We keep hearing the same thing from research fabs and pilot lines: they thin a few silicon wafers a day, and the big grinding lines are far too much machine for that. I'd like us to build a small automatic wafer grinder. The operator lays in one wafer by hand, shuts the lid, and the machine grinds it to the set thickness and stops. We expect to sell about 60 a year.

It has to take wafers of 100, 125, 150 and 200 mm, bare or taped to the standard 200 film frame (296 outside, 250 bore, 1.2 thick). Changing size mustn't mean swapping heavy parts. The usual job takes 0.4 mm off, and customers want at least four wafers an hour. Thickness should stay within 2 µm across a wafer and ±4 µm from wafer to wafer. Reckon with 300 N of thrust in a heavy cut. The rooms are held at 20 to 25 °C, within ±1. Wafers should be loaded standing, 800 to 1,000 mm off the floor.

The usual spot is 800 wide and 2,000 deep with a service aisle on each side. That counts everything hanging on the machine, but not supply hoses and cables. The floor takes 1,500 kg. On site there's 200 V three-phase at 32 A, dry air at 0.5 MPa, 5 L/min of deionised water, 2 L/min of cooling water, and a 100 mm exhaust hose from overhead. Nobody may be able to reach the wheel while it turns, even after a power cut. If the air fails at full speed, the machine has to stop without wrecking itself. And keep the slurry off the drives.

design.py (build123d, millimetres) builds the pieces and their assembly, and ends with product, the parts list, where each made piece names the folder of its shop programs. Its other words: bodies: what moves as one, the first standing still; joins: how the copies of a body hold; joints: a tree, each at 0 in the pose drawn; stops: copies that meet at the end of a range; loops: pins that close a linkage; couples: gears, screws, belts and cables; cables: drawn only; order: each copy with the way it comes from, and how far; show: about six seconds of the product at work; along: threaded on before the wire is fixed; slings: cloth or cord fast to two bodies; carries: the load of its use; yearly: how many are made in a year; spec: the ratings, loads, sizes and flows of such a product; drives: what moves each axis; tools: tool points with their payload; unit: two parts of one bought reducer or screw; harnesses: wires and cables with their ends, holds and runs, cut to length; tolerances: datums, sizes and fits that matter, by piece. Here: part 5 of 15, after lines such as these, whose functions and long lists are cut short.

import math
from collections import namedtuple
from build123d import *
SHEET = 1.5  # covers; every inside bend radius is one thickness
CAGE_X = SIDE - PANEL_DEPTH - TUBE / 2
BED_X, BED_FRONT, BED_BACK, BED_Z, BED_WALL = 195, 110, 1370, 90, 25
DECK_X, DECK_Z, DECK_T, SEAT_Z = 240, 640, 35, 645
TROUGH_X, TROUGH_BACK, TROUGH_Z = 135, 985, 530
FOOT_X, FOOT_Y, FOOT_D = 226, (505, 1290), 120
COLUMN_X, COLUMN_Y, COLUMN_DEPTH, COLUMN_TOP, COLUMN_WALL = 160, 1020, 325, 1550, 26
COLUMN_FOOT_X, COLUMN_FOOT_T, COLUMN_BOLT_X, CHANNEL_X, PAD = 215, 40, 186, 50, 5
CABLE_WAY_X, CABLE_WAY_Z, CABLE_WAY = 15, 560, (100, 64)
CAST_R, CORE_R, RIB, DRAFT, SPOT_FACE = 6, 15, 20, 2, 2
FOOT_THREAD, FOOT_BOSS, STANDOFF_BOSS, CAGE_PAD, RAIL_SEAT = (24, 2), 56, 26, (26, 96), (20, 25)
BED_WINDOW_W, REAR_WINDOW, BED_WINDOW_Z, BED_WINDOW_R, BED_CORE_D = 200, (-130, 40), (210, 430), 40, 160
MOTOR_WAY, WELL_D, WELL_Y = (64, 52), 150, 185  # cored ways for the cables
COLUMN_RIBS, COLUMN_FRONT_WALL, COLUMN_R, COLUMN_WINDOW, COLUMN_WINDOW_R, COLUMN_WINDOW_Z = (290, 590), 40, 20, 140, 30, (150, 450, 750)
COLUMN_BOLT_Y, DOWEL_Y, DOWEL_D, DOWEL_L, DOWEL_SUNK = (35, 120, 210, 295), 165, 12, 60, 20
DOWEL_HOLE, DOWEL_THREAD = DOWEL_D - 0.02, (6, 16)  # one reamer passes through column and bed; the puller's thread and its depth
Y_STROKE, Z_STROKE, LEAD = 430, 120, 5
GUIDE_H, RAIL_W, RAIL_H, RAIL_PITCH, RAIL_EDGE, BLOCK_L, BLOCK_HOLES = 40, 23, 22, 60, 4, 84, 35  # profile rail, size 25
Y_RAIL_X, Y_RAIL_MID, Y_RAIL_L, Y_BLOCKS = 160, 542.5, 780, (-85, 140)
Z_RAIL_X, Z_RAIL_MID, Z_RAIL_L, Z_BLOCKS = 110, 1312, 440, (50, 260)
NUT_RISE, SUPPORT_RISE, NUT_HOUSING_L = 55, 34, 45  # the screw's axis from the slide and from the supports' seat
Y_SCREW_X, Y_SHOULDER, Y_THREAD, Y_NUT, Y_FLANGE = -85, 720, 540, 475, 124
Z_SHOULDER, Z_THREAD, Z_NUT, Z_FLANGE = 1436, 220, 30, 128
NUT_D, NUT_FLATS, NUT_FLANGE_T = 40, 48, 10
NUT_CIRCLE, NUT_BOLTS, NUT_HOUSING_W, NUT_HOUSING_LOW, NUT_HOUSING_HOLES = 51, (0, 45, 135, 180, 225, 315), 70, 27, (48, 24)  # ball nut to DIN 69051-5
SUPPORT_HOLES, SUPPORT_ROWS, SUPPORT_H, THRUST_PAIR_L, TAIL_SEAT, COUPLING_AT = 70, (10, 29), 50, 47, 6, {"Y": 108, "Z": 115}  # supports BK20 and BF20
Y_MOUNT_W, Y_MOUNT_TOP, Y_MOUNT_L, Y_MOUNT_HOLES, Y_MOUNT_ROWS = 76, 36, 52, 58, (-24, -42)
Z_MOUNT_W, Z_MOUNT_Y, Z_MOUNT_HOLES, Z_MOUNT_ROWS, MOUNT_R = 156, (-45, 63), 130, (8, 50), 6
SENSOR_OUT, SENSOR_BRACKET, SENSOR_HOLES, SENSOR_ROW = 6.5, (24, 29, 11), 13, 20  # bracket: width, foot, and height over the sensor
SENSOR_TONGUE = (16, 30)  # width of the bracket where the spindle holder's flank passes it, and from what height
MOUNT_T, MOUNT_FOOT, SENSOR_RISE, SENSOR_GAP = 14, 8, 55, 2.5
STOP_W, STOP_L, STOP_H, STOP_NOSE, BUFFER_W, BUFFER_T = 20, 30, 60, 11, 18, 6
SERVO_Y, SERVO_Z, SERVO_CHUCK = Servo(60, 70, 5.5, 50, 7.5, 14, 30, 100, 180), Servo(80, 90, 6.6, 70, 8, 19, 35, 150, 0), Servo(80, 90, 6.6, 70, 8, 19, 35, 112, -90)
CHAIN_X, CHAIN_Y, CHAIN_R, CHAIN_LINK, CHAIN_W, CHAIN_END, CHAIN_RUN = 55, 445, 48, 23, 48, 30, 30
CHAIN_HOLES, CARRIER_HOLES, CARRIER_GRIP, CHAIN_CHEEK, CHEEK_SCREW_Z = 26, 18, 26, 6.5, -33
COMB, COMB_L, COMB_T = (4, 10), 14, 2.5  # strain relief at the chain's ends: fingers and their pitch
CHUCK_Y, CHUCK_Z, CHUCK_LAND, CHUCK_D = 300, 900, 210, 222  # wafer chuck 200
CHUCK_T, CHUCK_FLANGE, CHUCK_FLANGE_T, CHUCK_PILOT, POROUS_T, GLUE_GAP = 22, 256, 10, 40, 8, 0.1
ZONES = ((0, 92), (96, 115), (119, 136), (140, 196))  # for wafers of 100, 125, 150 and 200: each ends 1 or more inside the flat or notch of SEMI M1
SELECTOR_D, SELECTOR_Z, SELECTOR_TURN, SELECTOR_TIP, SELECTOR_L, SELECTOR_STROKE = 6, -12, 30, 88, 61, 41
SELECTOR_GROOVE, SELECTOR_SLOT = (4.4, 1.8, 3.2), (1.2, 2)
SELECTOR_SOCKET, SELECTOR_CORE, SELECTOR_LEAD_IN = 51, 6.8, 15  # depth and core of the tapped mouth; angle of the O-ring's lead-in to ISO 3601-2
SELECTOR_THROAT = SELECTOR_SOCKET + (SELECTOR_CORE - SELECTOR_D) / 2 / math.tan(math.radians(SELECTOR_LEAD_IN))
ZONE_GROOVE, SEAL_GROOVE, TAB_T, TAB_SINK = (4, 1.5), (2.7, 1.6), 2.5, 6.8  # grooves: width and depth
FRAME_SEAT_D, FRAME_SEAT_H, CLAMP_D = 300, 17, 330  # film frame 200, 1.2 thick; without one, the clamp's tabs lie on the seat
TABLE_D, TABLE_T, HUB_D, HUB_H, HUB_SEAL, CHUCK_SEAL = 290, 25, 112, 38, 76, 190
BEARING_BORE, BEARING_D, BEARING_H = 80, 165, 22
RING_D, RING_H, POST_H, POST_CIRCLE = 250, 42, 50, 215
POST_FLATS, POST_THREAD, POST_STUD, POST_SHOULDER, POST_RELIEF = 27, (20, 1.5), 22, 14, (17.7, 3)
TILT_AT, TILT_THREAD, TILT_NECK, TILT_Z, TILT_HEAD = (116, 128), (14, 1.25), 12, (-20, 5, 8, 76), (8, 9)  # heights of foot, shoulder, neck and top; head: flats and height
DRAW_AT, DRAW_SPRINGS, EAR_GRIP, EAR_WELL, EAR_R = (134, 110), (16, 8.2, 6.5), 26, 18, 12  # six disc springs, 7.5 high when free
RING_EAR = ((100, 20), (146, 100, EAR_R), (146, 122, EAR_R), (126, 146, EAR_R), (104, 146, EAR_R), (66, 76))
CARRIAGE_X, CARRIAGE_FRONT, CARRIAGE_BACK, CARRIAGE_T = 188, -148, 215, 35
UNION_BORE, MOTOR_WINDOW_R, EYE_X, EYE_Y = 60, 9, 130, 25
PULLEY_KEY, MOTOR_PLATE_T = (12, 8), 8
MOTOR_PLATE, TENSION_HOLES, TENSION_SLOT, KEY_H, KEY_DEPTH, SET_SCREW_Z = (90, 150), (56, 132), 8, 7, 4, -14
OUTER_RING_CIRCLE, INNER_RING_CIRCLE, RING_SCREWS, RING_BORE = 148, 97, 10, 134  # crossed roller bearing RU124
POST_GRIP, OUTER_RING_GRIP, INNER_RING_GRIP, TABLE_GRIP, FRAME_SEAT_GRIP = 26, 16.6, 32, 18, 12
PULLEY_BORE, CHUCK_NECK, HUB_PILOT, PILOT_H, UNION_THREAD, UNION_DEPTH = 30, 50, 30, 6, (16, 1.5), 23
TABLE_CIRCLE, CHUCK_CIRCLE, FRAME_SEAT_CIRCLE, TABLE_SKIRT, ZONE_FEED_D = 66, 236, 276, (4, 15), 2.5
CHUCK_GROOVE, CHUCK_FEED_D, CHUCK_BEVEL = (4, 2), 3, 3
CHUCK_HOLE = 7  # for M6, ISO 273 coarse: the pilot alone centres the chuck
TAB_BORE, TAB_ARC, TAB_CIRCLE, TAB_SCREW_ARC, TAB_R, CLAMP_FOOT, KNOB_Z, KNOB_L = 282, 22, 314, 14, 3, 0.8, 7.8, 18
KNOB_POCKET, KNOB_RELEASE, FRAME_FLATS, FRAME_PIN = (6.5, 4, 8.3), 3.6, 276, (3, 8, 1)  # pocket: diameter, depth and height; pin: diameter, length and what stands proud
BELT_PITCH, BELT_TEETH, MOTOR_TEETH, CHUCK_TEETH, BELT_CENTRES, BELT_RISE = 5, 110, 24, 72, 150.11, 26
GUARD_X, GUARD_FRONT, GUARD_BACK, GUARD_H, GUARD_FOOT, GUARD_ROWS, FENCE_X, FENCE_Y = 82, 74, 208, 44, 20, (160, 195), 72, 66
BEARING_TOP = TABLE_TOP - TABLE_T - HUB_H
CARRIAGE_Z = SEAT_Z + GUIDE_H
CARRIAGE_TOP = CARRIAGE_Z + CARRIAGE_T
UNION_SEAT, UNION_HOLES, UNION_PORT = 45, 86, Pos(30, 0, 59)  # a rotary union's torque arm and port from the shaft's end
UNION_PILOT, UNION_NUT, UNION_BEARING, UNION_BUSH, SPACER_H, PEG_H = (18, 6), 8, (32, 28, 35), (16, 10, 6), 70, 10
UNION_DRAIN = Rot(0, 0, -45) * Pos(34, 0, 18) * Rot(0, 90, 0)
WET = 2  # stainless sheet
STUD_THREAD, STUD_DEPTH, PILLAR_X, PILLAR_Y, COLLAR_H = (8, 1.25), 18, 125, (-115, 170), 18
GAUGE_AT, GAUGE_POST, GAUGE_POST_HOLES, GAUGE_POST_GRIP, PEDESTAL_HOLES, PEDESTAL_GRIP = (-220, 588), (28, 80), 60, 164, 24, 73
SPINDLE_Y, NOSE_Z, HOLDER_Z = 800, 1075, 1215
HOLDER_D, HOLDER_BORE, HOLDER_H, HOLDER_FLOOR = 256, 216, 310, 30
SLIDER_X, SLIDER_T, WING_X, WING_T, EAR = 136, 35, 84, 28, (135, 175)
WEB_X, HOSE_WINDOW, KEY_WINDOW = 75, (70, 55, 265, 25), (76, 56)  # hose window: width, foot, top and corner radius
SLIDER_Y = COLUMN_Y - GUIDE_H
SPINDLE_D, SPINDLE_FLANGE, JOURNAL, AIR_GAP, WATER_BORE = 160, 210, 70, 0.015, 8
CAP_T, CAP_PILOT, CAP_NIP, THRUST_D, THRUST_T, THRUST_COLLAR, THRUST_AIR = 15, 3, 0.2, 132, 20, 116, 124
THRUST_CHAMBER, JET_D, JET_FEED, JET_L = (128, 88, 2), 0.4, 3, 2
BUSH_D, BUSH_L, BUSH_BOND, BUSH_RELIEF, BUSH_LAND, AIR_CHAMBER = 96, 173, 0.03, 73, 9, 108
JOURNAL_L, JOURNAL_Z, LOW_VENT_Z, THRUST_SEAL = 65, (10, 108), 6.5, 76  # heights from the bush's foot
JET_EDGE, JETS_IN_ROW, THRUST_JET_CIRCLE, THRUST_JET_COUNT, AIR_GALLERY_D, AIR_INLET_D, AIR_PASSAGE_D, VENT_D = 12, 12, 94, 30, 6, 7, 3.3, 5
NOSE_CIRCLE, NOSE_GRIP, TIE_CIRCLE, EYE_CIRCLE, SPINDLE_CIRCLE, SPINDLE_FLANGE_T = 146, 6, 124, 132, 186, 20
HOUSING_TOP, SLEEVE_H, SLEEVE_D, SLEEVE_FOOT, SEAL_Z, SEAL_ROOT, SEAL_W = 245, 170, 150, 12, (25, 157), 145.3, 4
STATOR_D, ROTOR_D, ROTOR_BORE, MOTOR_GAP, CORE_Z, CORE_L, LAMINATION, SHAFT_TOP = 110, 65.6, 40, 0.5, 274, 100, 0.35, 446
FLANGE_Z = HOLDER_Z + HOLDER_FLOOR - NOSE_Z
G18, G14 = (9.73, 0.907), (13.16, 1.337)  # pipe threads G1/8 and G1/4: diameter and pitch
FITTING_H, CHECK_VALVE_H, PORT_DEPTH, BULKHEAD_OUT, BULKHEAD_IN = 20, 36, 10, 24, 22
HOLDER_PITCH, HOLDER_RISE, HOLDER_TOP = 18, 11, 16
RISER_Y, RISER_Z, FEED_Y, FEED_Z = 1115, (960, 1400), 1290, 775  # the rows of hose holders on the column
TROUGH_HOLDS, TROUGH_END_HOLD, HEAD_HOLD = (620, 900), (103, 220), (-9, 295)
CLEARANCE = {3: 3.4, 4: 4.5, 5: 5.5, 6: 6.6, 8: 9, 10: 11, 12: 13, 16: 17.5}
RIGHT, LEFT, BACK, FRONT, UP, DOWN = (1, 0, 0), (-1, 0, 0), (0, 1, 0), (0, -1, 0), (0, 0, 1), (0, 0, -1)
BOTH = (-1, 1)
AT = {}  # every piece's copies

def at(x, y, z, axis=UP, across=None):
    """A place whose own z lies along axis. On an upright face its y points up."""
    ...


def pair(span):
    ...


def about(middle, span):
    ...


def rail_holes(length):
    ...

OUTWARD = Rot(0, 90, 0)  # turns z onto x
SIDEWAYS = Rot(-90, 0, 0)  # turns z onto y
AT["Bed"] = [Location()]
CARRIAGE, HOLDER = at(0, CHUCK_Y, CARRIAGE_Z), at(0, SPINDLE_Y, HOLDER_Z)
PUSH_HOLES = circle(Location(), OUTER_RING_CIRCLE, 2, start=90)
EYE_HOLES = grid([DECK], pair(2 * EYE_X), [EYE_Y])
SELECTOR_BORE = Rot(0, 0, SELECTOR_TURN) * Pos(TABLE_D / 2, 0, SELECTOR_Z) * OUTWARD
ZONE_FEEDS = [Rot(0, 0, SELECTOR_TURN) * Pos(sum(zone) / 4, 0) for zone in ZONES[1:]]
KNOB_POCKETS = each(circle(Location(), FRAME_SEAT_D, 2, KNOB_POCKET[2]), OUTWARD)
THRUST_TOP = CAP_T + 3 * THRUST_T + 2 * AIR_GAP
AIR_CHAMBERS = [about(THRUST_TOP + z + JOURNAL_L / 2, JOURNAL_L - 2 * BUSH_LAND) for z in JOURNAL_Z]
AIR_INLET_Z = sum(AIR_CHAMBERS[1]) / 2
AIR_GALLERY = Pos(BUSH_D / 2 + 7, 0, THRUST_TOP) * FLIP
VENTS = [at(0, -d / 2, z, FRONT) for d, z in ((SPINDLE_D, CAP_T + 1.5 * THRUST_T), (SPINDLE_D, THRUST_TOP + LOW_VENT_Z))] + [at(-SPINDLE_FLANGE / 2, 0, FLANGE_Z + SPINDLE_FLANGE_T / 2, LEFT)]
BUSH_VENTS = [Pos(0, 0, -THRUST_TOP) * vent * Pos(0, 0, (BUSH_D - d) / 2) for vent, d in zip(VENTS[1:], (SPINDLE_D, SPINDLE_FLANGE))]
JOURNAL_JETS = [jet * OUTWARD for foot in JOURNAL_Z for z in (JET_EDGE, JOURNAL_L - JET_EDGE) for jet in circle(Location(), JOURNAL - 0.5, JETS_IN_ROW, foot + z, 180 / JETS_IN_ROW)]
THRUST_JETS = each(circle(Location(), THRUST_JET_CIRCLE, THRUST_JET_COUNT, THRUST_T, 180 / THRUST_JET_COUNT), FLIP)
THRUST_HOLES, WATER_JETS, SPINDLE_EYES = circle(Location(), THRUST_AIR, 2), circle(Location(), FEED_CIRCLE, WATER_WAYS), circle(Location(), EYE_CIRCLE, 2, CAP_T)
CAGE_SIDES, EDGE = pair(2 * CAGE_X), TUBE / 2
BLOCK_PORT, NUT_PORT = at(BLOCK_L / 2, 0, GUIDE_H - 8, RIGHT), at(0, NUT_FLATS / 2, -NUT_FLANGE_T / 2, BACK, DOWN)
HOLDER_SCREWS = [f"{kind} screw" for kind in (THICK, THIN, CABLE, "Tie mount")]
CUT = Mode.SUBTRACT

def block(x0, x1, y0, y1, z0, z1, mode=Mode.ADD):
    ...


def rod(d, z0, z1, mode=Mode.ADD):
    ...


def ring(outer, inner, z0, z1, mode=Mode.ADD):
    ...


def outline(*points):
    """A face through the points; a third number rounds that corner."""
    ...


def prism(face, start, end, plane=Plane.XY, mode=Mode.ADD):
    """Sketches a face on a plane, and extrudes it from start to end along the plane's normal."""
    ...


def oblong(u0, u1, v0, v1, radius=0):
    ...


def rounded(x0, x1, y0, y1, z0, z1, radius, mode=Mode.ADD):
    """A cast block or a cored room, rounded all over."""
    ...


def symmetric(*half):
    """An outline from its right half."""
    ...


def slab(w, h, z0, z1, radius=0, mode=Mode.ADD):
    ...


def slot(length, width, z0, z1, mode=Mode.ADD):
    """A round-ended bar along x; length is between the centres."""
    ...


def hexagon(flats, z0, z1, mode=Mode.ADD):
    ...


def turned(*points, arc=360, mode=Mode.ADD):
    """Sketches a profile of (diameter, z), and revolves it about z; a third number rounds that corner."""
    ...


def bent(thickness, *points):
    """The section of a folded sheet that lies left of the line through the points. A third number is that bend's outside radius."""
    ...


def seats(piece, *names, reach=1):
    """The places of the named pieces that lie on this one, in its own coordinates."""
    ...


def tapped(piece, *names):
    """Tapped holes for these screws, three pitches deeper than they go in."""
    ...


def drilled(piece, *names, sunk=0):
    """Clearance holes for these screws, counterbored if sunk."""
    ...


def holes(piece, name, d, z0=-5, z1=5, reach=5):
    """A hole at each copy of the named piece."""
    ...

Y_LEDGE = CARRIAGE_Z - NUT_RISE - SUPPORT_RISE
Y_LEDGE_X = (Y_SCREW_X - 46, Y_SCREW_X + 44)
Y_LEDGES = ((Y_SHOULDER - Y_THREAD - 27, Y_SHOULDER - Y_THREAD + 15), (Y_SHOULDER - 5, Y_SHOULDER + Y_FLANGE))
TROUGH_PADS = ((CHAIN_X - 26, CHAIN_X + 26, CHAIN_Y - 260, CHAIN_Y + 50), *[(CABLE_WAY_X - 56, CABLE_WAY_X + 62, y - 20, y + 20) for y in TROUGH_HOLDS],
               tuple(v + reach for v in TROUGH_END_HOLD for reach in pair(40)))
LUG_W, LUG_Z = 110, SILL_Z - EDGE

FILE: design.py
def bed_casting(stock=0):
    """The bed before drilling; stock is what its pads carry for machining."""
    walls = (BED_FRONT, FOOT_Y[0] - BED_WALL / 2, TROUGH_BACK, BED_BACK - BED_WALL)
    floor, eaves, room_x = TROUGH_Z - PAD, DECK_Z - DECK_T, BED_X - BED_WALL
    ceilings = (floor - BED_WALL, floor - BED_WALL, eaves - 15)
    with BuildPart() as bed:
        prism(symmetric((BED_X, BED_Z + PAD, 10), (BED_X, eaves, 12), (DECK_X, eaves, 8), (DECK_X, DECK_Z, 8)), -BED_BACK, -BED_FRONT, Plane.XZ)
        fillet(bed.faces().filter_by(Axis.Y).edges(), CAST_R)
        for y in FOOT_Y:  # lugs for the feet and the cage, with a buttress at each side
            rounded(-CAGE_X - EDGE, CAGE_X + EDGE, *about(y, LUG_W), BED_Z + PAD, LUG_Z - PAD, CAST_R)
            for side in pair(LUG_W - RIB - 2 * CAST_R - 2):
                prism(oblong(10 - DECK_X, DECK_X - 10, *about(y + side, RIB), CAST_R), LUG_Z - PAD, eaves)
            for x in CAGE_SIDES:
                prism(oblong(*about(x, CAGE_PAD[0]), *about(y, CAGE_PAD[1]), CAST_R), LUG_Z - PAD, LUG_Z + stock)
        with Locations(AT["Levelling foot"]):
            rod(FOOT_BOSS, BED_Z - stock, BED_Z + PAD)
        prism(oblong(-COLUMN_FOOT_X, COLUMN_FOOT_X, COLUMN_Y, COLUMN_Y + COLUMN_DEPTH, CORE_R), DECK_Z, SEAT_Z + stock)
        for x in pair(2 * Y_RAIL_X):  # rail seats; the right one has the reference edge
            block(x - RAIL_SEAT[0], x + RAIL_SEAT[1], BED_FRONT + 8, TROUGH_BACK, DECK_Z, SEAT_Z + stock)
        block(Y_RAIL_X + RAIL_W / 2 - stock, Y_RAIL_X + RAIL_SEAT[1], BED_FRONT + 8, TROUGH_BACK, DECK_Z, SEAT_Z + RAIL_EDGE + stock)
        with Locations(AT["Pan standoff"]):
            rod(STANDOFF_BOSS, -2 * PAD, stock)
        with Locations(AT["Gauge pedestal"]):
            slab(*GAUGE_POST, -2 * PAD, stock, CAST_R)
        rounded(-TROUGH_X, TROUGH_X, BED_FRONT + BED_WALL, TROUGH_BACK, floor, SEAT_Z + 30, 10, CUT)
        for y0, y1 in Y_LEDGES:  # seats of the Y drive
            rounded(-TROUGH_X - 10, Y_LEDGE_X[1] + CAST_R, y0 - CAST_R, y1 + CAST_R, floor - 10, Y_LEDGE - PAD, CAST_R - 1)
            block(*Y_LEDGE_X, y0, y1, Y_LEDGE - PAD, Y_LEDGE + stock)
        for pad in TROUGH_PADS:  # for the drag chain and the hose holders
            prism(oblong(*pad, CAST_R), floor, TROUGH_Z + stock)
        for front, back, ceiling in zip(walls, walls[1:], ceilings):  # three rooms; their windows take the slings
            middle = (front + BED_WALL + back) / 2
            rounded(-room_x, room_x, front + BED_WALL, back, BED_Z + PAD + BED_WALL, ceiling, CORE_R, CUT)
            window = pair(BED_WINDOW_W) if back < FOOT_Y[1] else REAR_WINDOW
            prism(oblong(*[middle + y for y in window], *BED_WINDOW_Z, BED_WINDOW_R), -BED_X, BED_X, Plane.YZ, CUT)
            with Locations((0, middle)):
                rod(BED_CORE_D, BED_Z, LUG_Z, CUT)
        rounded(-TROUGH_X, Y_LEDGE_X[1] - RIB, Y_LEDGES[1][0] + RIB, Y_LEDGES[1][1] - RIB, floor - 60, Y_LEDGE - 30, CORE_R, CUT)  # the long seat is hollow
        with Locations(at(CABLE_WAY_X, TROUGH_BACK - 10, CABLE_WAY_Z, BACK)):  # way for hoses and cables, from the trough to the rear
            slab(*CABLE_WAY, 0, BED_BACK - TROUGH_BACK + 10, CORE_R, CUT)
        with Locations(at(Y_SCREW_X - 5, TROUGH_BACK - 10, CABLE_WAY_Z + 2, BACK)):  # and for the Y motor's cables
            slab(*MOTOR_WAY, 0, BED_WALL + 30, CORE_R, CUT)
        with Locations((0, COLUMN_Y + WELL_Y)):  # cable way into the column
            rod(WELL_D, eaves - 20, SEAT_Z + stock, CUT)
    return bed.part


def make_bed():
    with BuildPart() as bed:
        add(bed_casting())
        with Locations(AT["Levelling foot"]):
            rod(FOOT_THREAD[0], BED_Z, LUG_Z, CUT)
        holes("Bed", "Column dowel", DOWEL_HOLE, -3, DOWEL_SUNK + PAD)
        tapped("Bed", "Column screw", "Y rail screw", "Y support screw", "Y bracket screw", "End stop screw", "Sensor screw", "Chain screw", "Cage screw", "Pedestal screw", *HOLDER_SCREWS)
        holes("Bed", "Pan standoff", STUD_THREAD[0], -STUD_DEPTH, 0)
    return bed.part


COLUMN_H, Z_LEDGE, Z_SEAT_FOOT = COLUMN_TOP - SEAT_Z, NUT_RISE + SUPPORT_RISE - GUIDE_H, Z_RAIL_MID - Z_RAIL_L / 2 - 5 - SEAT_Z
Z_LEDGES = [(z0 - SEAT_Z, z1 - SEAT_Z) for z0, z1 in ((Z_SHOULDER - 5, Z_SHOULDER + 45), (Z_SHOULDER - Z_THREAD - 27, Z_SHOULDER - Z_THREAD + 15))]


def column_casting(stock=0):
    """The column before drilling; stock is what its ends and pads carry for machining."""
    room_x, web_x, row_half = COLUMN_X - COLUMN_WALL, CHANNEL_X + COLUMN_WALL, 4 * HOLDER_PITCH
    room_front, room_back = Z_LEDGE + PAD + COLUMN_WALL, COLUMN_DEPTH - COLUMN_WALL
    room = symmetric((web_x, room_front, COLUMN_R), (web_x, COLUMN_FRONT_WALL, CORE_R), (room_x, COLUMN_FRONT_WALL, CORE_R), (room_x, room_back, CORE_R))
    with BuildPart() as column:
        prism(oblong(-COLUMN_FOOT_X, COLUMN_FOOT_X, PAD, COLUMN_DEPTH, CORE_R), -stock, COLUMN_FOOT_T + SPOT_FACE)
        prism(symmetric((COLUMN_X + 8, 0), (COLUMN_X + 8, COLUMN_FOOT_T + SPOT_FACE), (COLUMN_X, COLUMN_FOOT_T + SPOT_FACE, 7), (COLUMN_X, 60)), COLUMN_R - COLUMN_DEPTH, -PAD, Plane.XZ)
        prism(symmetric((COLUMN_X, PAD), (COLUMN_X, COLUMN_DEPTH, COLUMN_R)), 0, COLUMN_H + stock)
        for s in BOTH:  # rail seats; the right one has the reference edge
            block(s * (Z_RAIL_X - RAIL_SEAT[1]), s * COLUMN_X, -stock, PAD, Z_SEAT_FOOT, COLUMN_H + stock)
        block(Z_RAIL_X - RAIL_SEAT[1], Z_RAIL_X - RAIL_W / 2 + stock, -RAIL_EDGE - stock, PAD, Z_SEAT_FOOT, COLUMN_H + stock)
        with Locations([at(s * COLUMN_X, RISER_Y - COLUMN_Y, z - SEAT_Z, (s, 0, 0)) for s in BOTH for z in RISER_Z]):  # pads for the holders of hoses and cables
            slab(2 * row_half, 24, 0, PAD + stock, CAST_R)
        with Locations([at(s * COLUMN_X, FEED_Y - COLUMN_Y, FEED_Z - SEAT_Z, (s, 0, 0)) for s in BOTH]):
            slab(24, 2 * row_half, 0, PAD + stock, CAST_R)
        prism(oblong(-CHANNEL_X, CHANNEL_X, -20, Z_LEDGE + PAD, 4), -stock, COLUMN_H + stock, mode=CUT)  # channel of the ball screw
        for z0, z1 in Z_LEDGES:
            block(PAD - CHANNEL_X, CHANNEL_X - PAD, Z_LEDGE - stock, Z_LEDGE + PAD, z0, z1)
        for z0, z1 in zip([-30, *[z + RIB for z in COLUMN_RIBS]], [*COLUMN_RIBS, COLUMN_H - COLUMN_WALL]):  # three rooms between ribs
            core = Solid.extrude(Plane.XY.offset(z0) * room, (0, 0, z1 - z0))
            add(core.fillet(10, core.faces().filter_by(Axis.Z).edges()), mode=CUT)
        with Locations((0, WELL_Y)):
            rod(WELL_D, 0, COLUMN_H + stock, CUT)
        for z in COLUMN_WINDOW_Z:  # core windows; the top one takes a sling
            prism(oblong(*pair(COLUMN_WINDOW), *about(z, COLUMN_WINDOW), COLUMN_WINDOW_R), -COLUMN_DEPTH, -room_back, Plane.XZ, CUT)
    return column.part


def make_column():
    with BuildPart() as column:
        add(column_casting())
        drilled("Column", "Column screw", sunk=SPOT_FACE)
        holes("Column", "Column dowel", DOWEL_HOLE, DOWEL_SUNK, DOWEL_SUNK + COLUMN_FOOT_T + SPOT_FACE, reach=DOWEL_SUNK + 1)
        tapped("Column", "Z rail screw", "Z support screw", "Z plate screw", "End stop screw", "Sensor screw", "Cable bracket screw", *HOLDER_SCREWS)
    return column.part


def rail_section(play):
    w, n, h = RAIL_W / 2 + play, 8.3 + play, RAIL_H
    half = [(w, -play), (w, 0.45 * h), (n, 0.58 * h), (n, 0.68 * h), (w, 0.8 * h), (w, 0.95 * h + play), (w - 0.05 * h, h + play)]
    return symmetric(*half)


def make_rail(length):
    with BuildPart() as rail:
        prism(rail_section(0), -length / 2, length / 2, Plane.YZ)
        with Locations([(x, 0, RAIL_H) for x in rail_holes(length)]):
            CounterBoreHole(3.5, 5.5, 9)
    return rail.part


def make_guide_block():
    with BuildPart() as carriage:
        slab(58, 48, 5.5, GUIDE_H)
        slab(BLOCK_L, 46.5, 5.5, GUIDE_H - 1.7)  # end caps and wipers
        prism(rail_section(0.15), *pair(BLOCK_L), Plane.YZ, CUT)
        with Locations(BLOCK_PORT):
            rod(6, -7, 0, CUT)
        with GridLocations(BLOCK_HOLES, BLOCK_HOLES, 2, 2):
            rod(6, GUIDE_H - 8, GUIDE_H, CUT)
    return carriage.part


def make_ball_screw(thread):
    with BuildPart() as screw:
        turned((0, -78), (16, -78), (17, -77.5), (17, -53), (20, -53), (20, 0), (24, 0), (25, 1), (25, thread - 1), (24, thread), (20, thread), (20, thread + 15.5), (19, thread + 16), (0, thread + 16))
    return screw.part


def make_ball_nut():
    with BuildPart() as nut:
        turned((25, -NUT_FLANGE_T), (62, -NUT_FLANGE_T), (62, 0), (NUT_D, 0), (NUT_D, 41), (25, 41))
        slab(62, NUT_FLATS, -NUT_FLANGE_T, 41, mode=Mode.INTERSECT)
        with Locations(NUT_PORT):
            rod(6, -7, 0, CUT)
        drilled("Y ball nut", "Y nut screw")
    return nut.part


def support_block(z0, z1, bolts):
    block(-44, 44, -SUPPORT_RISE, SUPPORT_H - SUPPORT_RISE, z0, z1)
    block(-26, 26, -SUPPORT_RISE, 60 - SUPPORT_RISE, z0, z1)
    with Locations([Pos(x, 0, z) * SIDEWAYS for x in pair(SUPPORT_HOLES) for z in bolts]):
        rod(9, -SUPPORT_RISE, SUPPORT_H, CUT)


def make_fixed_support():
    with BuildPart() as housing:
        support_block(-37, -2, [-z for z in SUPPORT_ROWS])
        slab(50, 50, -45, -37)
        rod(31.1, -45, 0, CUT)
    return housing.part


def make_thrust_bearings():
    with BuildPart() as inner:
        ring(31, 20, -THRUST_PAIR_L, 0)
    return inner.part


def make_free_support():
    with BuildPart() as housing:
        support_block(-13, 13, (0,))
        rod(42.06, -13, 13, CUT)
    return housing.part


def make_tail_bearing():
    with BuildPart() as bearing:
        ring(42, 20, -6, 6)
    return bearing.part


def make_coupling(d, length, hub, motor_bore):
    wave = (length - 2 * hub) / 4
    with BuildPart() as coupling:
        turned((motor_bore, 0), (d, 0), (d, length), (17, length), (17, length - hub), (0.6 * d, length - hub), (0.6 * d, hub), (motor_bore, hub))
        for k in range(4):
            ring(d, 0.68 * d, hub + (k + 0.25) * wave, hub + (k + 0.75) * wave, CUT)
        for z in (0, length - 0.7 * hub):  # slits of the clamp hubs
            block(-0.5, 0.5, 0, d / 2, z, z + 0.7 * hub, CUT)
    return coupling.part


def servo_sockets(servo):
    """The mouths of a motor's power socket and encoder socket."""
    return [Rot(0, 0, servo.sockets) * at(x, 0.65 * servo.square, 0.35 * servo.square - servo.length, BACK) for x in pair(-0.4 * servo.square)]


def make_servo_motor(servo):
    cover = 0.3 * (servo.square - 4)
    with BuildPart() as housing:
        slab(servo.square, servo.square, cover - servo.length, 0)
        chamfer(housing.edges().filter_by(Axis.Z), 0.06 * servo.square)
        slab(servo.square - 4, servo.square - 4, -servo.length, cover - servo.length)  # encoder cover
        with PolarLocations(servo.bolts / 2, 4, 45):
            rod(servo.hole, -servo.flange, 0, CUT)
            rod(2 * servo.hole, -servo.length, -servo.flange, CUT)
            block(0, 20, -servo.hole, servo.hole, -servo.length, -servo.flange, CUT)
        rod(servo.spigot, 0, 3)
        with Locations(servo_sockets(servo)):
            slab(16, 20, -0.2 * servo.square, -7, 2)
            ring(14, 8, -7, 0)
        rod(servo.shaft + 0.2, -0.8 * servo.length, 3, CUT)
    return housing.part


def make_servo_shaft(servo, keyed=False):
    with BuildPart() as shaft:
        rod(servo.shaft, -0.75 * servo.length, servo.out)
        chamfer(shaft.edges().group_by(Axis.Z)[-1], 0.6)
        if keyed:
            block(0, servo.shaft / 2 + 2.4, -3, 3, 10, 31)
    return shaft.part


def make_nut_housing():
    with BuildPart() as housing:
        block(*pair(NUT_HOUSING_W), -NUT_HOUSING_LOW, NUT_RISE, 0, NUT_HOUSING_L)
        rod(NUT_D + 0.05, 0, NUT_HOUSING_L, CUT)
        tapped("Nut housing", "Y nut screw", "Y housing screw")
    return housing.part


def make_y_motor_bracket():
    with BuildPart() as bracket:
        block(*pair(Y_MOUNT_W), -SUPPORT_RISE, Y_MOUNT_TOP, 0, MOUNT_T)
        block(*pair(Y_MOUNT_W), -SUPPORT_RISE, MOUNT_FOOT - SUPPORT_RISE, 0, Y_MOUNT_L)
        rod(SERVO_Y.spigot + 0.03, 0, MOUNT_T, CUT)
        tapped("Y motor bracket", "Y motor screw")
        drilled("Y motor bracket", "Y bracket screw")
    return bracket.part


def make_z_motor_plate():
    with BuildPart() as plate:
        prism(oblong(*pair(Z_MOUNT_W), *Z_MOUNT_Y, MOUNT_R), 0, MOUNT_T)
        rod(SERVO_Z.spigot + 0.03, 0, MOUNT_T, CUT)
        tapped("Z motor plate", "Z motor screw")
        drilled("Z motor plate", "Z plate screw")
    return plate.part


def make_end_stop():  # it bears 10 kN: a motor's peak torque, or a slide at full speed on its buffer
    with BuildPart() as stop:
        block(*pair(STOP_W), STOP_NOSE - STOP_L, STOP_NOSE, 0, STOP_H)
        drilled("End stop", "End stop screw")
    return stop.part


def make_stop_buffer():  # 90 Shore A
    with BuildPart() as buffer:
        slab(BUFFER_W, BUFFER_W, 0, BUFFER_T, 1)
    return buffer.part


def make_sensor_bracket():
    wide, foot, over = SENSOR_BRACKET
    with BuildPart() as bracket:
        prism(bent(WET, (0, SENSOR_RISE + over), (0, 0), (foot, 0)), *pair(wide), Plane.YZ)
        for s in BOTH:
            block(s * SENSOR_TONGUE[0] / 2, s * wide / 2, 0, WET, SENSOR_TONGUE[1], SENSOR_RISE + over, CUT)
        holes("Sensor bracket", "Home sensor", 8.5, -SENSOR_OUT - 2 * WET, WET - SENSOR_OUT, reach=SENSOR_OUT + 1)
        drilled("Sensor bracket", "Sensor screw")
    return bracket.part


def make_home_sensor():
    with BuildPart() as sensor:
        turned((0, 0), (8, 0), (8, -35), (6.6, -35), (6.6, -40), (8, -40), (8, -50), (5.6, -50), (5.6, -44), (0, -44))
    return sensor.part


def make_drag_chain():
    run, middle, tail = Y_STROKE / 2 + CHAIN_RUN, CHAIN_R + CHAIN_LINK / 2, Y_STROKE / 2
    with BuildPart() as chain:
        for high, wide, mode in ((CHAIN_LINK, CHAIN_W, Mode.ADD), (18, 37, CUT)):
            with Locations(Pos(run, 0, middle) * SIDEWAYS):
                turned(*[(2 * CHAIN_R + s * high, t * wide / 2) for s, t in ((-1, -1), (1, -1), (1, 1), (-1, 1))], arc=180, mode=mode)
            for start, z in ((-CHAIN_END, middle - CHAIN_R), (tail, middle + CHAIN_R)):
                block(start, run, -wide / 2, wide / 2, z - high / 2, z + high / 2, mode)
        block(-CHAIN_END, 0.5, -18.5, 18.5, CHAIN_LINK / 2, CHAIN_LINK, CUT)  # the fixed end's bracket is open
        with GridLocations(0, COMB[1], 1, COMB[0]):
            block(-CHAIN_END - COMB_L, 2 - CHAIN_END, -2.5, 2.5, 2, 2 + 2 * COMB_T)
        with Locations([(run - 30.5 * k, 0) for k in range(8)]):  # windows between the cross bars
            block(-24, -7, -18.5, 18.5, 0, 2 * middle, CUT)
        drilled("Drag chain", "Chain screw")
    return chain.part


CARRIER_LOW, CARRIER_W = TROUGH_Z + 2 * CHAIN_R + CHAIN_LINK / 2 + 4.5 - CARRIAGE_Z, 3.5 * COMB[1]
CARRIER_OUTLINE = symmetric(*[(k * COMB[1] / 4, -CHAIN_END / 2 - reach, *radius) for k, reach, *radius in ((1, 1, 2.2), (1, COMB_L), (3, COMB_L), (3, 1, 2.2), (5, 1, 2.2), (5, COMB_L), (7, COMB_L), (7, -CHAIN_END))])

def make_chain_bracket():  # the chain's moving end; its cheeks are screwed to the carrier
    span, floor, under = (Y_STROKE / 2 - CHAIN_END, Y_STROKE / 2), 2 * CHAIN_R, CARRIAGE_Z - TROUGH_Z
    with BuildPart() as bracket:
        block(*span, *pair(CHAIN_W), floor, under + CHEEK_SCREW_Z + 8)
        block(*span, -18.5, 18.5, floor + COMB_T, under + CARRIER_LOW, CUT)
        block(*span, *pair(CARRIER_W), floor + COMB_T, under, CUT)
        drilled("Chain bracket", "Chain bracket screw")
    return bracket.part


def make_chain_carrier():  # hoses and cables are tied to its fingers
    with BuildPart() as carrier:
        slab(CARRIER_W, CHAIN_END, CARRIER_LOW, 0)
        prism(CARRIER_OUTLINE, CARRIER_LOW, CARRIER_LOW + COMB_T)
        tapped("Chain carrier", "Carrier screw", "Chain bracket screw")
    return carrier.part


# ---------------------------------------------------------------- chuck unit


MOTOR_WINDOW = oblong(-44, 44, BELT_CENTRES - 54, BELT_CENTRES + 46, MOTOR_WINDOW_R)


def make_carriage():
    lean = CARRIAGE_T * math.tan(math.radians(DRAFT))
    with BuildPart() as carriage:
        prism(symmetric((CARRIAGE_X, 0), (CARRIAGE_X - lean, CARRIAGE_T)), -CARRIAGE_BACK, -CARRIAGE_FRONT, Plane.XZ)  # its sides stay as cast
        rod(UNION_BORE, 0, CARRIAGE_T, CUT)
        prism(MOTOR_WINDOW, 0, CARRIAGE_T, mode=CUT)  # the motor hangs through
        for post in ("Tilt post", "Tilt screw"):
            holes("Carriage", post, POST_THREAD[0], -CARRIAGE_T, 0)
        holes("Carriage", "Cover pillar", STUD_THREAD[0], -STUD_DEPTH, 0)
        with Locations([CARRIAGE.inverse() * eye for eye in EYE_HOLES]):  # M10 for eye bolts
            rod(10, -22, 0, CUT)
        drilled("Carriage", "Y block screw", "Y housing screw", "Carrier screw", sunk=10)
        tapped("Carriage", "Belt tension screw", "Guard screw", "Vacuum union screw", "Draw screw", "Distributor screw")
    return carriage.part


def make_tilt_post():  # set once for height; the chuck leans about its neck
    d, neck, run_out = POST_THREAD[0], POST_RELIEF[0], POST_SHOULDER - POST_RELIEF[1]
    with BuildPart() as post:
        turned((0, -POST_STUD), (d - 2, -POST_STUD), (d, 1 - POST_STUD), (d, run_out), (neck, run_out), (neck, POST_SHOULDER), (0, POST_SHOULDER))
        hexagon(POST_FLATS, POST_SHOULDER, POST_H)
        tapped("Tilt post", "Post screw")
    return post.part


def make_tilt_screw():  # differential, 0.25 a turn: a degree leans a 200 wafer by 0.6 um; the draw springs keep both threads tight
    lower, upper, (foot, shoulder, neck, top), (flats, head) = POST_THREAD[0], TILT_THREAD[0], TILT_Z, TILT_HEAD
    with BuildPart() as screw:
        turned((0, foot), (lower - 2, foot), (lower, foot + 1), (lower, shoulder - 1), (lower - 2, shoulder), (TILT_NECK, shoulder), (TILT_NECK, neck), (upper, neck), (upper, top), (0, top))
        hexagon(flats, top, top + head)
    return screw.part


def ring_outline():
    with BuildSketch() as plan:
        Circle(RING_D / 2)
        add(outline(*RING_EAR))
        mirror(about=Plane.YZ)
        fillet([corner for corner in plan.vertices() if corner.Y > 1 and abs(math.hypot(corner.X, corner.Y) - RING_D / 2) < 0.01], EAR_R)
    return plan.face()


def make_bearing_ring():  # its ears bring the tilt screws out from under the table
    seat = BEARING_TOP - BEARING_H - CARRIAGE_TOP - POST_H
    with BuildPart() as housing:
        prism(ring_outline(), 0, RING_H)
        turned((0, 0), (RING_BORE, 0), (RING_BORE, seat), (BEARING_D + 0.02, seat), (BEARING_D + 0.02, RING_H - 1), (BEARING_D + 2, RING_H), (0, RING_H), mode=CUT)
        with Locations(PUSH_HOLES):  # to drive the bearing out
            rod(CLEARANCE[6], 0, seat, CUT)
        with Locations(seats("Bearing ring", "Tilt screw", reach=POST_H + 1)):
            rod(TILT_THREAD[0], POST_H, POST_H + EAR_GRIP, CUT)
            rod(EAR_WELL, POST_H + EAR_GRIP, POST_H + RING_H, CUT)
        holes("Bearing ring", "Draw spring", EAR_WELL, 0, RING_H - EAR_GRIP)
        drilled("Bearing ring", "Draw screw")
        drilled("Bearing ring", "Post screw", sunk=RING_H - POST_GRIP)
        tapped("Bearing ring", "Outer ring screw")
    return housing.part


def make_chuck_bearing_outer_ring():
    with BuildPart() as outer:
        turned((124.5, 0), (BEARING_D, 0), (BEARING_D, BEARING_H), (124.5, BEARING_H), (124.5, 17.2), (136.9, 11), (124.5, 4.8))
        drilled("Chuck bearing outer ring", "Outer ring screw", sunk=6)
    return outer.part


def make_chuck_bearing_inner_ring():
    with BuildPart() as inner:  # the ridge is the row of crossed rollers
        turned((BEARING_BORE, 0), (123.5, 0), (123.5, 4.8), (124, 4.8), (136.4, 11), (124, 17.2), (123.5, 17.2), (123.5, BEARING_H), (BEARING_BORE, BEARING_H))
        with PolarLocations(INNER_RING_CIRCLE / 2, RING_SCREWS):
            rod(5, 0, BEARING_H, CUT)
    return inner.part


def face_groove(middle, size, z):
    ring(middle + size[0], middle - size[0], z - size[1], z, CUT)


def seal_circle(bore):
    """The middle of the groove for an O-ring of cord 2 that vacuum draws inward."""
    return bore - 0.2 + SEAL_GROOVE[0]


def union_socket(z, way):
    """The profile of the pilot bore and thread for a union's rotor, from a shaft's end at z inward."""
    (pilot, step), d = UNION_PILOT, UNION_THREAD[0]
    return (pilot, z), (pilot, z + way * step), (d, z + way * step), (d, z + way * UNION_DEPTH), (WATER_BORE, z + way * UNION_DEPTH)


def make_chuck_shaft():
    end, top = CARRIAGE_TOP + UNION_NUT - BEARING_TOP, HUB_H + PILOT_H
    shoulder, pulley_seat, bearing_seat, pilot = end - UNION_NUT + BELT_RISE + 8.5, PULLEY_BORE - 0.02, BEARING_BORE - 0.02, HUB_PILOT - 0.03
    with BuildPart() as shaft:
        turned((PULLEY_BORE - 1, end), (pulley_seat, end + 0.5), (pulley_seat, shoulder), (CHUCK_NECK, shoulder), (CHUCK_NECK, -BEARING_H),
               (bearing_seat - 2, -BEARING_H), (bearing_seat, 1 - BEARING_H), (bearing_seat, 0), (HUB_D, 0), (HUB_D, HUB_H),
               (pilot, HUB_H), (pilot, top - 1), (HUB_PILOT - 2, top), (WATER_BORE, top), *union_socket(end, 1)[::-1])
        face_groove(seal_circle(HUB_SEAL), SEAL_GROOVE, HUB_H)
        with Locations(seats("Chuck shaft", "Pulley key")):
            slot(*PULLEY_KEY, 0, KEY_DEPTH + 1, CUT)
        drilled("Chuck shaft", "Inner ring screw", sunk=HUB_H - INNER_RING_GRIP)
        tapped("Chuck shaft", "Table screw")
    return shaft.part


def make_chuck_motor_plate():  # its slots tension the belt
    with BuildPart() as plate:
        slab(*MOTOR_PLATE, 0, MOTOR_PLATE_T, MOUNT_R)
        rod(SERVO_CHUCK.spigot + 0.03, 0, MOTOR_PLATE_T, CUT)
        tapped("Chuck motor plate", "Chuck motor screw")
        with Locations(seats("Chuck motor plate", "Belt tension screw")):
            slot(TENSION_SLOT, CLEARANCE[6], -MOTOR_PLATE_T, 0, CUT)
    return plate.part


def make_pulley_key():
    with BuildPart() as key:
        slot(*PULLEY_KEY, 0, KEY_H)
    return key.part


MOTOR_R, CHUCK_R = (teeth * BELT_PITCH / math.tau for teeth in (MOTOR_TEETH, CHUCK_TEETH))
BELT_LEAN = math.asin((MOTOR_R - CHUCK_R) / BELT_CENTRES)
BELT_RUN = BELT_CENTRES * math.cos(BELT_LEAN)


def on_belt(s, h):
    """The point s along the belt, clockwise from the motor pulley, and h outside its pitch line."""
    a, wrap = BELT_LEAN, CHUCK_R * (math.pi - 2 * BELT_LEAN)
    if s < BELT_RUN:
        return (MOTOR_R + h) * math.sin(a) + s * math.cos(a), (MOTOR_R + h) * math.cos(a) - s * math.sin(a)
    if (s := s - BELT_RUN) < wrap:
        return BELT_CENTRES + (CHUCK_R + h) * math.sin(a + s / CHUCK_R), (CHUCK_R + h) * math.cos(a + s / CHUCK_R)
    if (s := s - wrap) < BELT_RUN:
        return BELT_CENTRES + (CHUCK_R + h) * math.sin(a) - s * math.cos(a), -(CHUCK_R + h) * math.cos(a) - s * math.sin(a)
    turn = a - (s - BELT_RUN) / MOTOR_R
    return (MOTOR_R + h) * math.sin(turn), -(MOTOR_R + h) * math.cos(turn)


def make_chuck_belt():
    tooth, back = ((-1.5, -0.6), (-0.6, -2.4), (0.6, -2.4), (1.5, -0.6)), 1.2
    first, second = on_belt(0, back), on_belt(BELT_RUN, back)
    with BuildPart() as belt:
        with BuildSketch():
            with BuildLine():
                Line(first, second)
                ThreePointArc(second, (BELT_CENTRES + CHUCK_R + back, 0), (second[0], -second[1]))
                Line((second[0], -second[1]), (first[0], -first[1]))
                ThreePointArc((first[0], -first[1]), (-MOTOR_R - back, 0), first)
            make_face()
        extrude(amount=7.5, both=True)
        prism(outline(*[on_belt((k + 0.5) * BELT_PITCH + u, h) for k in range(BELT_TEETH) for u, h in tooth]), -7.5, 7.5, mode=CUT)
    return belt.part


def toothed_wheel(radius, teeth, first_tooth, hub, bore, key):
    rod(2 * radius - 1.14, -8.5, 8.5)
    with PolarLocations(radius - 1.1, teeth, 90 - math.degrees(BELT_LEAN + first_tooth / radius)):
        rod(3.3, -8.5, 8.5, CUT)
    rod(hub, -18, -8.5)
    rod(bore, -18, 10, CUT)
    block(0, bore / 2 + 0.42 * key, -key / 2, key / 2, -18, 10, CUT)
    with Locations(Pos(0, 0, SET_SCREW_Z) * SIDEWAYS):
        rod(5, 0, hub, CUT)


def make_motor_pulley():
    with BuildPart() as pulley:
        rod(42, -10, -8.5)
        rod(42, 8.5, 10)
        toothed_wheel(MOTOR_R, MOTOR_TEETH, BELT_PITCH / 2, 32, SERVO_CHUCK.shaft, 6)
    return pulley.part


def make_chuck_pulley():
    with BuildPart() as pulley:
        toothed_wheel(CHUCK_R, CHUCK_TEETH, BELT_PITCH / 2 - BELT_RUN, CHUCK_NECK, PULLEY_BORE, PULLEY_KEY[1])
    return pulley.part


def make_belt_guard():  # over the motor's pulley
    half, relief = ((GUARD_X + GUARD_FOOT, SHEET), (GUARD_X, SHEET), (GUARD_X, GUARD_H)), 2 * SHEET
    with BuildPart() as guard:
        prism(bent(SHEET, *half, *[(-x, z) for x, z in half[::-1]]), relief - GUARD_BACK, -GUARD_FRONT, Plane.XZ)
        prism(bent(SHEET, (GUARD_BACK, SHEET), (GUARD_BACK, GUARD_H), (GUARD_FRONT, GUARD_H)), relief - GUARD_X, GUARD_X - relief, Plane.YZ)
        drilled("Belt guard", "Guard screw")
    return guard.part


def make_belt_fence():  # round the chuck's pulley, under the bearing ring
    relief = 2 * SHEET
    with BuildPart() as fence:
        prism(bent(SHEET, (-FENCE_X, FENCE_Y), (-FENCE_X, -FENCE_Y), (FENCE_X, -FENCE_Y), (FENCE_X, FENCE_Y)), relief, GUARD_H)
        prism(bent(SHEET, (-FENCE_Y, GUARD_H), (-FENCE_Y, 0), (GUARD_FOOT - FENCE_Y, 0)), relief - FENCE_X, FENCE_X - relief, Plane.YZ)
        block(*pair(2 * FENCE_X), GUARD_FOOT + relief - FENCE_Y, FENCE_Y, 0, UNION_NUT + 1, CUT)  # a spanner passes under its sides to the union's hexagon
        drilled("Belt fence", "Guard screw")
    return fence.part


def make_rotary_union(drained=False):
    eye, _, thick = UNION_BUSH
    with BuildPart() as housing:
        turned((20.1, 10), (44, 10), (44, 70), (0, 70), (0, 64), (10, 64), (10, 50), (20.1, 50))
        with Locations(Rot(0, 0, 90)):
            slot(UNION_HOLES, eye + 8, UNION_SEAT, UNION_SEAT + thick)
        rod(20.1, 10, 50, CUT)
        rod(UNION_BEARING[0] + 0.1, UNION_BEARING[1] - 0.05, UNION_BEARING[2] + 0.05, CUT)
        rod(10, 50, 64, CUT)
        with GridLocations(0, UNION_HOLES, 1, 2):
            rod(eye, UNION_SEAT, UNION_SEAT + thick, CUT)
        with Locations(UNION_PORT * OUTWARD):  # push-in port for tube 8
            rod(15, -15, 6)
            rod(8, -30, 6, CUT)
        if drained:
            with Locations(UNION_DRAIN):  # what passes the face seal leaves here, by tube 6
                ring(11, 6, -14, 0)
    return housing.part


def make_rotary_union_rotor():
    with BuildPart() as rotor:
        turned((0, -17), (16, -17), (16, -5), (UNION_PILOT[0] - 0.01, -5), (UNION_PILOT[0] - 0.01, 0), (20, 0), (20, 49.95), (0, 49.95))  # M16 x 1.5
        hexagon(24, 0, UNION_NUT)
        rod(*UNION_BEARING)  # the ball bearing that carries the housing
        rod(WATER_BORE, -17, 50, CUT)
    return rotor.part


def make_table_base():  # its skirt throws the water clear of the bearing
    skirt, hem, socket_top = TABLE_D - 2 * TABLE_SKIRT[0], -TABLE_T - TABLE_SKIRT[1], PILOT_H + 1 - TABLE_T
    with BuildPart() as table:
        turned((WATER_BORE, -PILOT_H), (CHUCK_PILOT, -PILOT_H), (CHUCK_PILOT, 0), (TABLE_D, 0), (TABLE_D, hem), (skirt, hem), (skirt, -TABLE_T),
               (HUB_PILOT, -TABLE_T), (HUB_PILOT, socket_top), (WATER_BORE, socket_top))
        face_groove(seal_circle(CHUCK_SEAL), SEAL_GROOVE, 0)
        with Locations(SELECTOR_BORE):  # gallery from the centre to the outer zones; the selector's O-ring clears the thread, and a cone leads it in
            turned((0, 0), (8, 0), (8, -SELECTOR_SOCKET), (SELECTOR_CORE, -SELECTOR_SOCKET), (SELECTOR_D, -SELECTOR_THROAT), (SELECTOR_D, -TABLE_D / 2), (0, -TABLE_D / 2), mode=CUT)
        for zone in ZONES[1:]:
            face_groove(sum(zone) / 2, ZONE_GROOVE, 0)
        with Locations(ZONE_FEEDS):
            rod(ZONE_FEED_D, SELECTOR_Z, 0, CUT)
        drilled("Table base", "Table screw", sunk=TABLE_T - TABLE_GRIP)
        tapped("Table base", "Chuck screw", "Frame seat screw")
    return table.part


def make_zone_selector():  # screwed inward, it cuts off the zones outside a smaller wafer one by one
    end = SELECTOR_L
    with BuildPart() as spool:
        turned((0, 0), (5, 0), (SELECTOR_D - 0.1, 0.8), (SELECTOR_D - 0.1, end - 9), (8, end - 8), (8, end - 0.8), (6.4, end), (0, end))
        ring(SELECTOR_D, *SELECTOR_GROOVE, CUT)  # O-ring 4.2 x 1
        slab(10, SELECTOR_SLOT[0], end - SELECTOR_SLOT[1], end, mode=CUT)
    return spool.part


def make_chuck_frame():  # the machine grinds this face in place, to a cone some 0.01 high; drawn flat
    floor, pilot = CHUCK_T - POROUS_T, CHUCK_PILOT - 0.05
    with BuildPart() as frame:
        turned((WATER_BORE, 1 - PILOT_H), (CHUCK_PILOT - 2, 1 - PILOT_H), (pilot, 2 - PILOT_H), (pilot, 0), (CHUCK_FLANGE, 0), (CHUCK_FLANGE, CHUCK_FLANGE_T), (CHUCK_D, CHUCK_FLANGE_T),
               (CHUCK_D, CHUCK_T - CHUCK_BEVEL), (CHUCK_LAND, CHUCK_T), (WATER_BORE, CHUCK_T))
        for inner, outer in ZONES:
            ring(outer, inner, floor, CHUCK_T, CUT)
            face_groove((inner + outer) / 2, CHUCK_GROOVE, floor)  # vacuum groove
        for zone in ZONES[1:]:
            with GridLocations(sum(zone) / 2, 0, 2, 1):
                rod(CHUCK_FEED_D, 0, floor, CUT)
        slab(ZONES[0][1] / 2, CHUCK_GROOVE[0], floor - CHUCK_GROOVE[1], floor, mode=CUT)
        holes("Chuck frame", "Chuck screw", CHUCK_HOLE, -CHUCK_FLANGE_T, 0)
    return frame.part


def porous_plate(zone):
    inner, outer = ZONES[zone]
    with BuildPart() as plate:
        ring(outer - GLUE_GAP, inner and inner + GLUE_GAP, 0, POROUS_T)
    return plate.part


def make_porous_disc():
    return porous_plate(0)


def make_porous_ring_125():
    return porous_plate(1)


def make_porous_ring_150():
    return porous_plate(2)


def make_porous_ring_200():
    return porous_plate(3)


def make_frame_seat():  # film frame 200
    with BuildPart() as seat:
        ring(FRAME_SEAT_D, CHUCK_FLANGE + 2, 0, FRAME_SEAT_H)
        with Locations(KNOB_POCKETS):  # the knobs' tips catch here, and only with the ring right down
            rod(KNOB_POCKET[0], -KNOB_POCKET[1], 0, CUT)
        holes("Frame seat", "Frame pin", FRAME_PIN[0] - 0.02, -FRAME_SEAT_H, FRAME_SEAT_H)
        drilled("Frame seat", "Frame seat screw", sunk=FRAME_SEAT_H - FRAME_SEAT_GRIP)
    return seat.part


def make_clamp_ring():
    with BuildPart() as clamp:
        turned((FRAME_SEAT_D + 0.2, CLAMP_FOOT), (CLAMP_D, CLAMP_FOOT), (CLAMP_D, FRAME_SEAT_H - 1), (CLAMP_D - 2, FRAME_SEAT_H), (FRAME_SEAT_D + 0.2, FRAME_SEAT_H))
        tapped("Clamp ring", "Tab screw", "Clamp knob")
    return clamp.part


def make_clamp_tab():
    with BuildPart() as tab:
        turned((TAB_BORE, 0), (CLAMP_D - 2, 0), (CLAMP_D - 2, TAB_T), (TAB_BORE, TAB_T), arc=TAB_ARC)
        fillet(tab.edges().filter_by(Axis.Z), TAB_R)
        with Locations(seats("Clamp tab", "Tab screw")):
            CounterSinkHole(CLEARANCE[3] / 2, TAB_SINK / 2, counter_sink_angle=90)
    return tab.part


# ---------------------------------------------------------------- grinding head


SLIDER_BACK = SLIDER_Y - SPINDLE_Y


def spindle_holder_casting(stock=0):
    """The holder before drilling; stock is what its back, wings, bores and pad carry for machining."""
    front, wing = SLIDER_BACK - SLIDER_T, SLIDER_BACK - WING_T - stock
    with BuildPart() as holder:
        prism(symmetric((WEB_X, 0), (WEB_X, front, 8), (WING_X, front), (WING_X, wing), (SLIDER_X, wing), (SLIDER_X, SLIDER_BACK + stock)), 0, HOLDER_H)  # web and slider
        rod(HOLDER_D, 0, HOLDER_H)
        prism(oblong(-COLUMN_X, COLUMN_X, *EAR), -SLIDER_BACK - stock, -wing, Plane.XZ)  # ears for the stops and the home sensor
        with Locations(at(0, *HEAD_HOLD, RIGHT)):  # pad for the hose holders
            slab(4 * HOLDER_PITCH, 24, 0, SLIDER_X + stock, CAST_R)
        rod(HOLDER_BORE - 2 * stock, HOLDER_FLOOR + stock, HOLDER_H, CUT)
        rod(SPINDLE_D - 2 * stock, 0, HOLDER_H, CUT)
        prism(oblong(*pair(HOSE_WINDOW[0]), *HOSE_WINDOW[1:]), -SLIDER_X, SLIDER_X, Plane.YZ, CUT)  # windows for hoses and slings
        with Locations(at(0, 0, Z_SHOULDER - Z_NUT - NUT_HOUSING_L / 2 - HOLDER_Z, FRONT)):  # and for the screws of the nut housing
            slab(*KEY_WINDOW, 0, HOLDER_D, 10, CUT)
    return holder.part


def make_spindle_holder():
    with BuildPart() as holder:
        add(spindle_holder_casting())
        drilled("Spindle holder", "Z block screw")
        drilled("Spindle holder", "Z housing screw", sunk=55)
        tapped("Spindle holder", "Spindle screw", "Distributor screw", *HOLDER_SCREWS)
    return holder.part


def make_spindle_housing():
    nose, body, pilot = CAP_T - CAP_PILOT + CAP_NIP, SPINDLE_D - 0.06, STATOR_D - 0.03  # the nose cap bears on the thrust plates, and stays clear of the housing
    with BuildPart() as housing:
        turned((THRUST_D, nose), (body - 2, nose), (body, nose + 2), (body, FLANGE_Z), (SPINDLE_FLANGE, FLANGE_Z), (SPINDLE_FLANGE, FLANGE_Z + SPINDLE_FLANGE_T),
               (SPINDLE_D, FLANGE_Z + SPINDLE_FLANGE_T), (SPINDLE_D, HOUSING_TOP), (pilot, HOUSING_TOP), (pilot, HOUSING_TOP + CAP_PILOT),
               (BUSH_D, HOUSING_TOP + CAP_PILOT), (BUSH_D, THRUST_TOP), (THRUST_D, THRUST_TOP))
        for span in AIR_CHAMBERS:  # round each journal
            ring(AIR_CHAMBER, BUSH_D, *span, CUT)
        with Locations(AIR_GALLERY):  # from the inlet to both journals and the thrust plates
            rod(AIR_GALLERY_D, THRUST_TOP - AIR_INLET_Z, 0, CUT)
        with Locations(VENTS):  # round the thrust collar, under the lower journal and between the journals
            rod(VENT_D, -SPINDLE_D / 2, 0, CUT)
        holes("Spindle housing", "Spindle fitting", G18[0], -PORT_DEPTH, 0)
        holes("Spindle housing", "Spindle fitting", AIR_INLET_D, -30, 0)
        drilled("Spindle housing", "Spindle screw")
        tapped("Spindle housing", "Nose screw", "Tie screw")
    return housing.part


def orifice(depth):
    """A feed hole that ends in a jet at z = 0."""
    turned((0, 0), (JET_D, 0), (JET_D, JET_L), (JET_FEED, JET_L + 0.3 * (JET_FEED - JET_D)), (JET_FEED, depth), (0, depth), mode=CUT)


def make_journal_bush():  # both journals are honed in one pass and the shaft is ground to match; it is bonded in, so that its bore keeps its size
    outside, (low, high) = BUSH_D - BUSH_BOND, JOURNAL_Z
    with BuildPart() as bush:
        turned((BUSH_RELIEF, 0), (outside, 0), (outside, BUSH_L - 2), (BUSH_D - 1, BUSH_L), (JOURNAL, BUSH_L), (JOURNAL, low), (BUSH_RELIEF, low))
        ring(BUSH_RELIEF, JOURNAL, low + JOURNAL_L, high, CUT)
        with Locations(JOURNAL_JETS):
            orifice(15)
        with Locations(BUSH_VENTS):
            rod(VENT_D, -15, 0, CUT)
    return bush.part


def make_thrust_plate():
    with BuildPart() as plate:
        ring(THRUST_D - 0.04, JOURNAL + 1, 0, THRUST_T)
        ring(*THRUST_CHAMBER[:2], 0, THRUST_CHAMBER[2], CUT)  # air chamber in its back
        face_groove(seal_circle(THRUST_SEAL), SEAL_GROOVE, SEAL_GROOVE[1])  # an O-ring shuts it toward the shaft, against the bush's foot or the nose cap
        with Locations(THRUST_JETS):
            orifice(THRUST_T)
        with Locations(THRUST_HOLES):  # one hole takes the air to the lower plate, the other the pin
            rod(AIR_PASSAGE_D, 0, THRUST_T, CUT)
    return plate.part
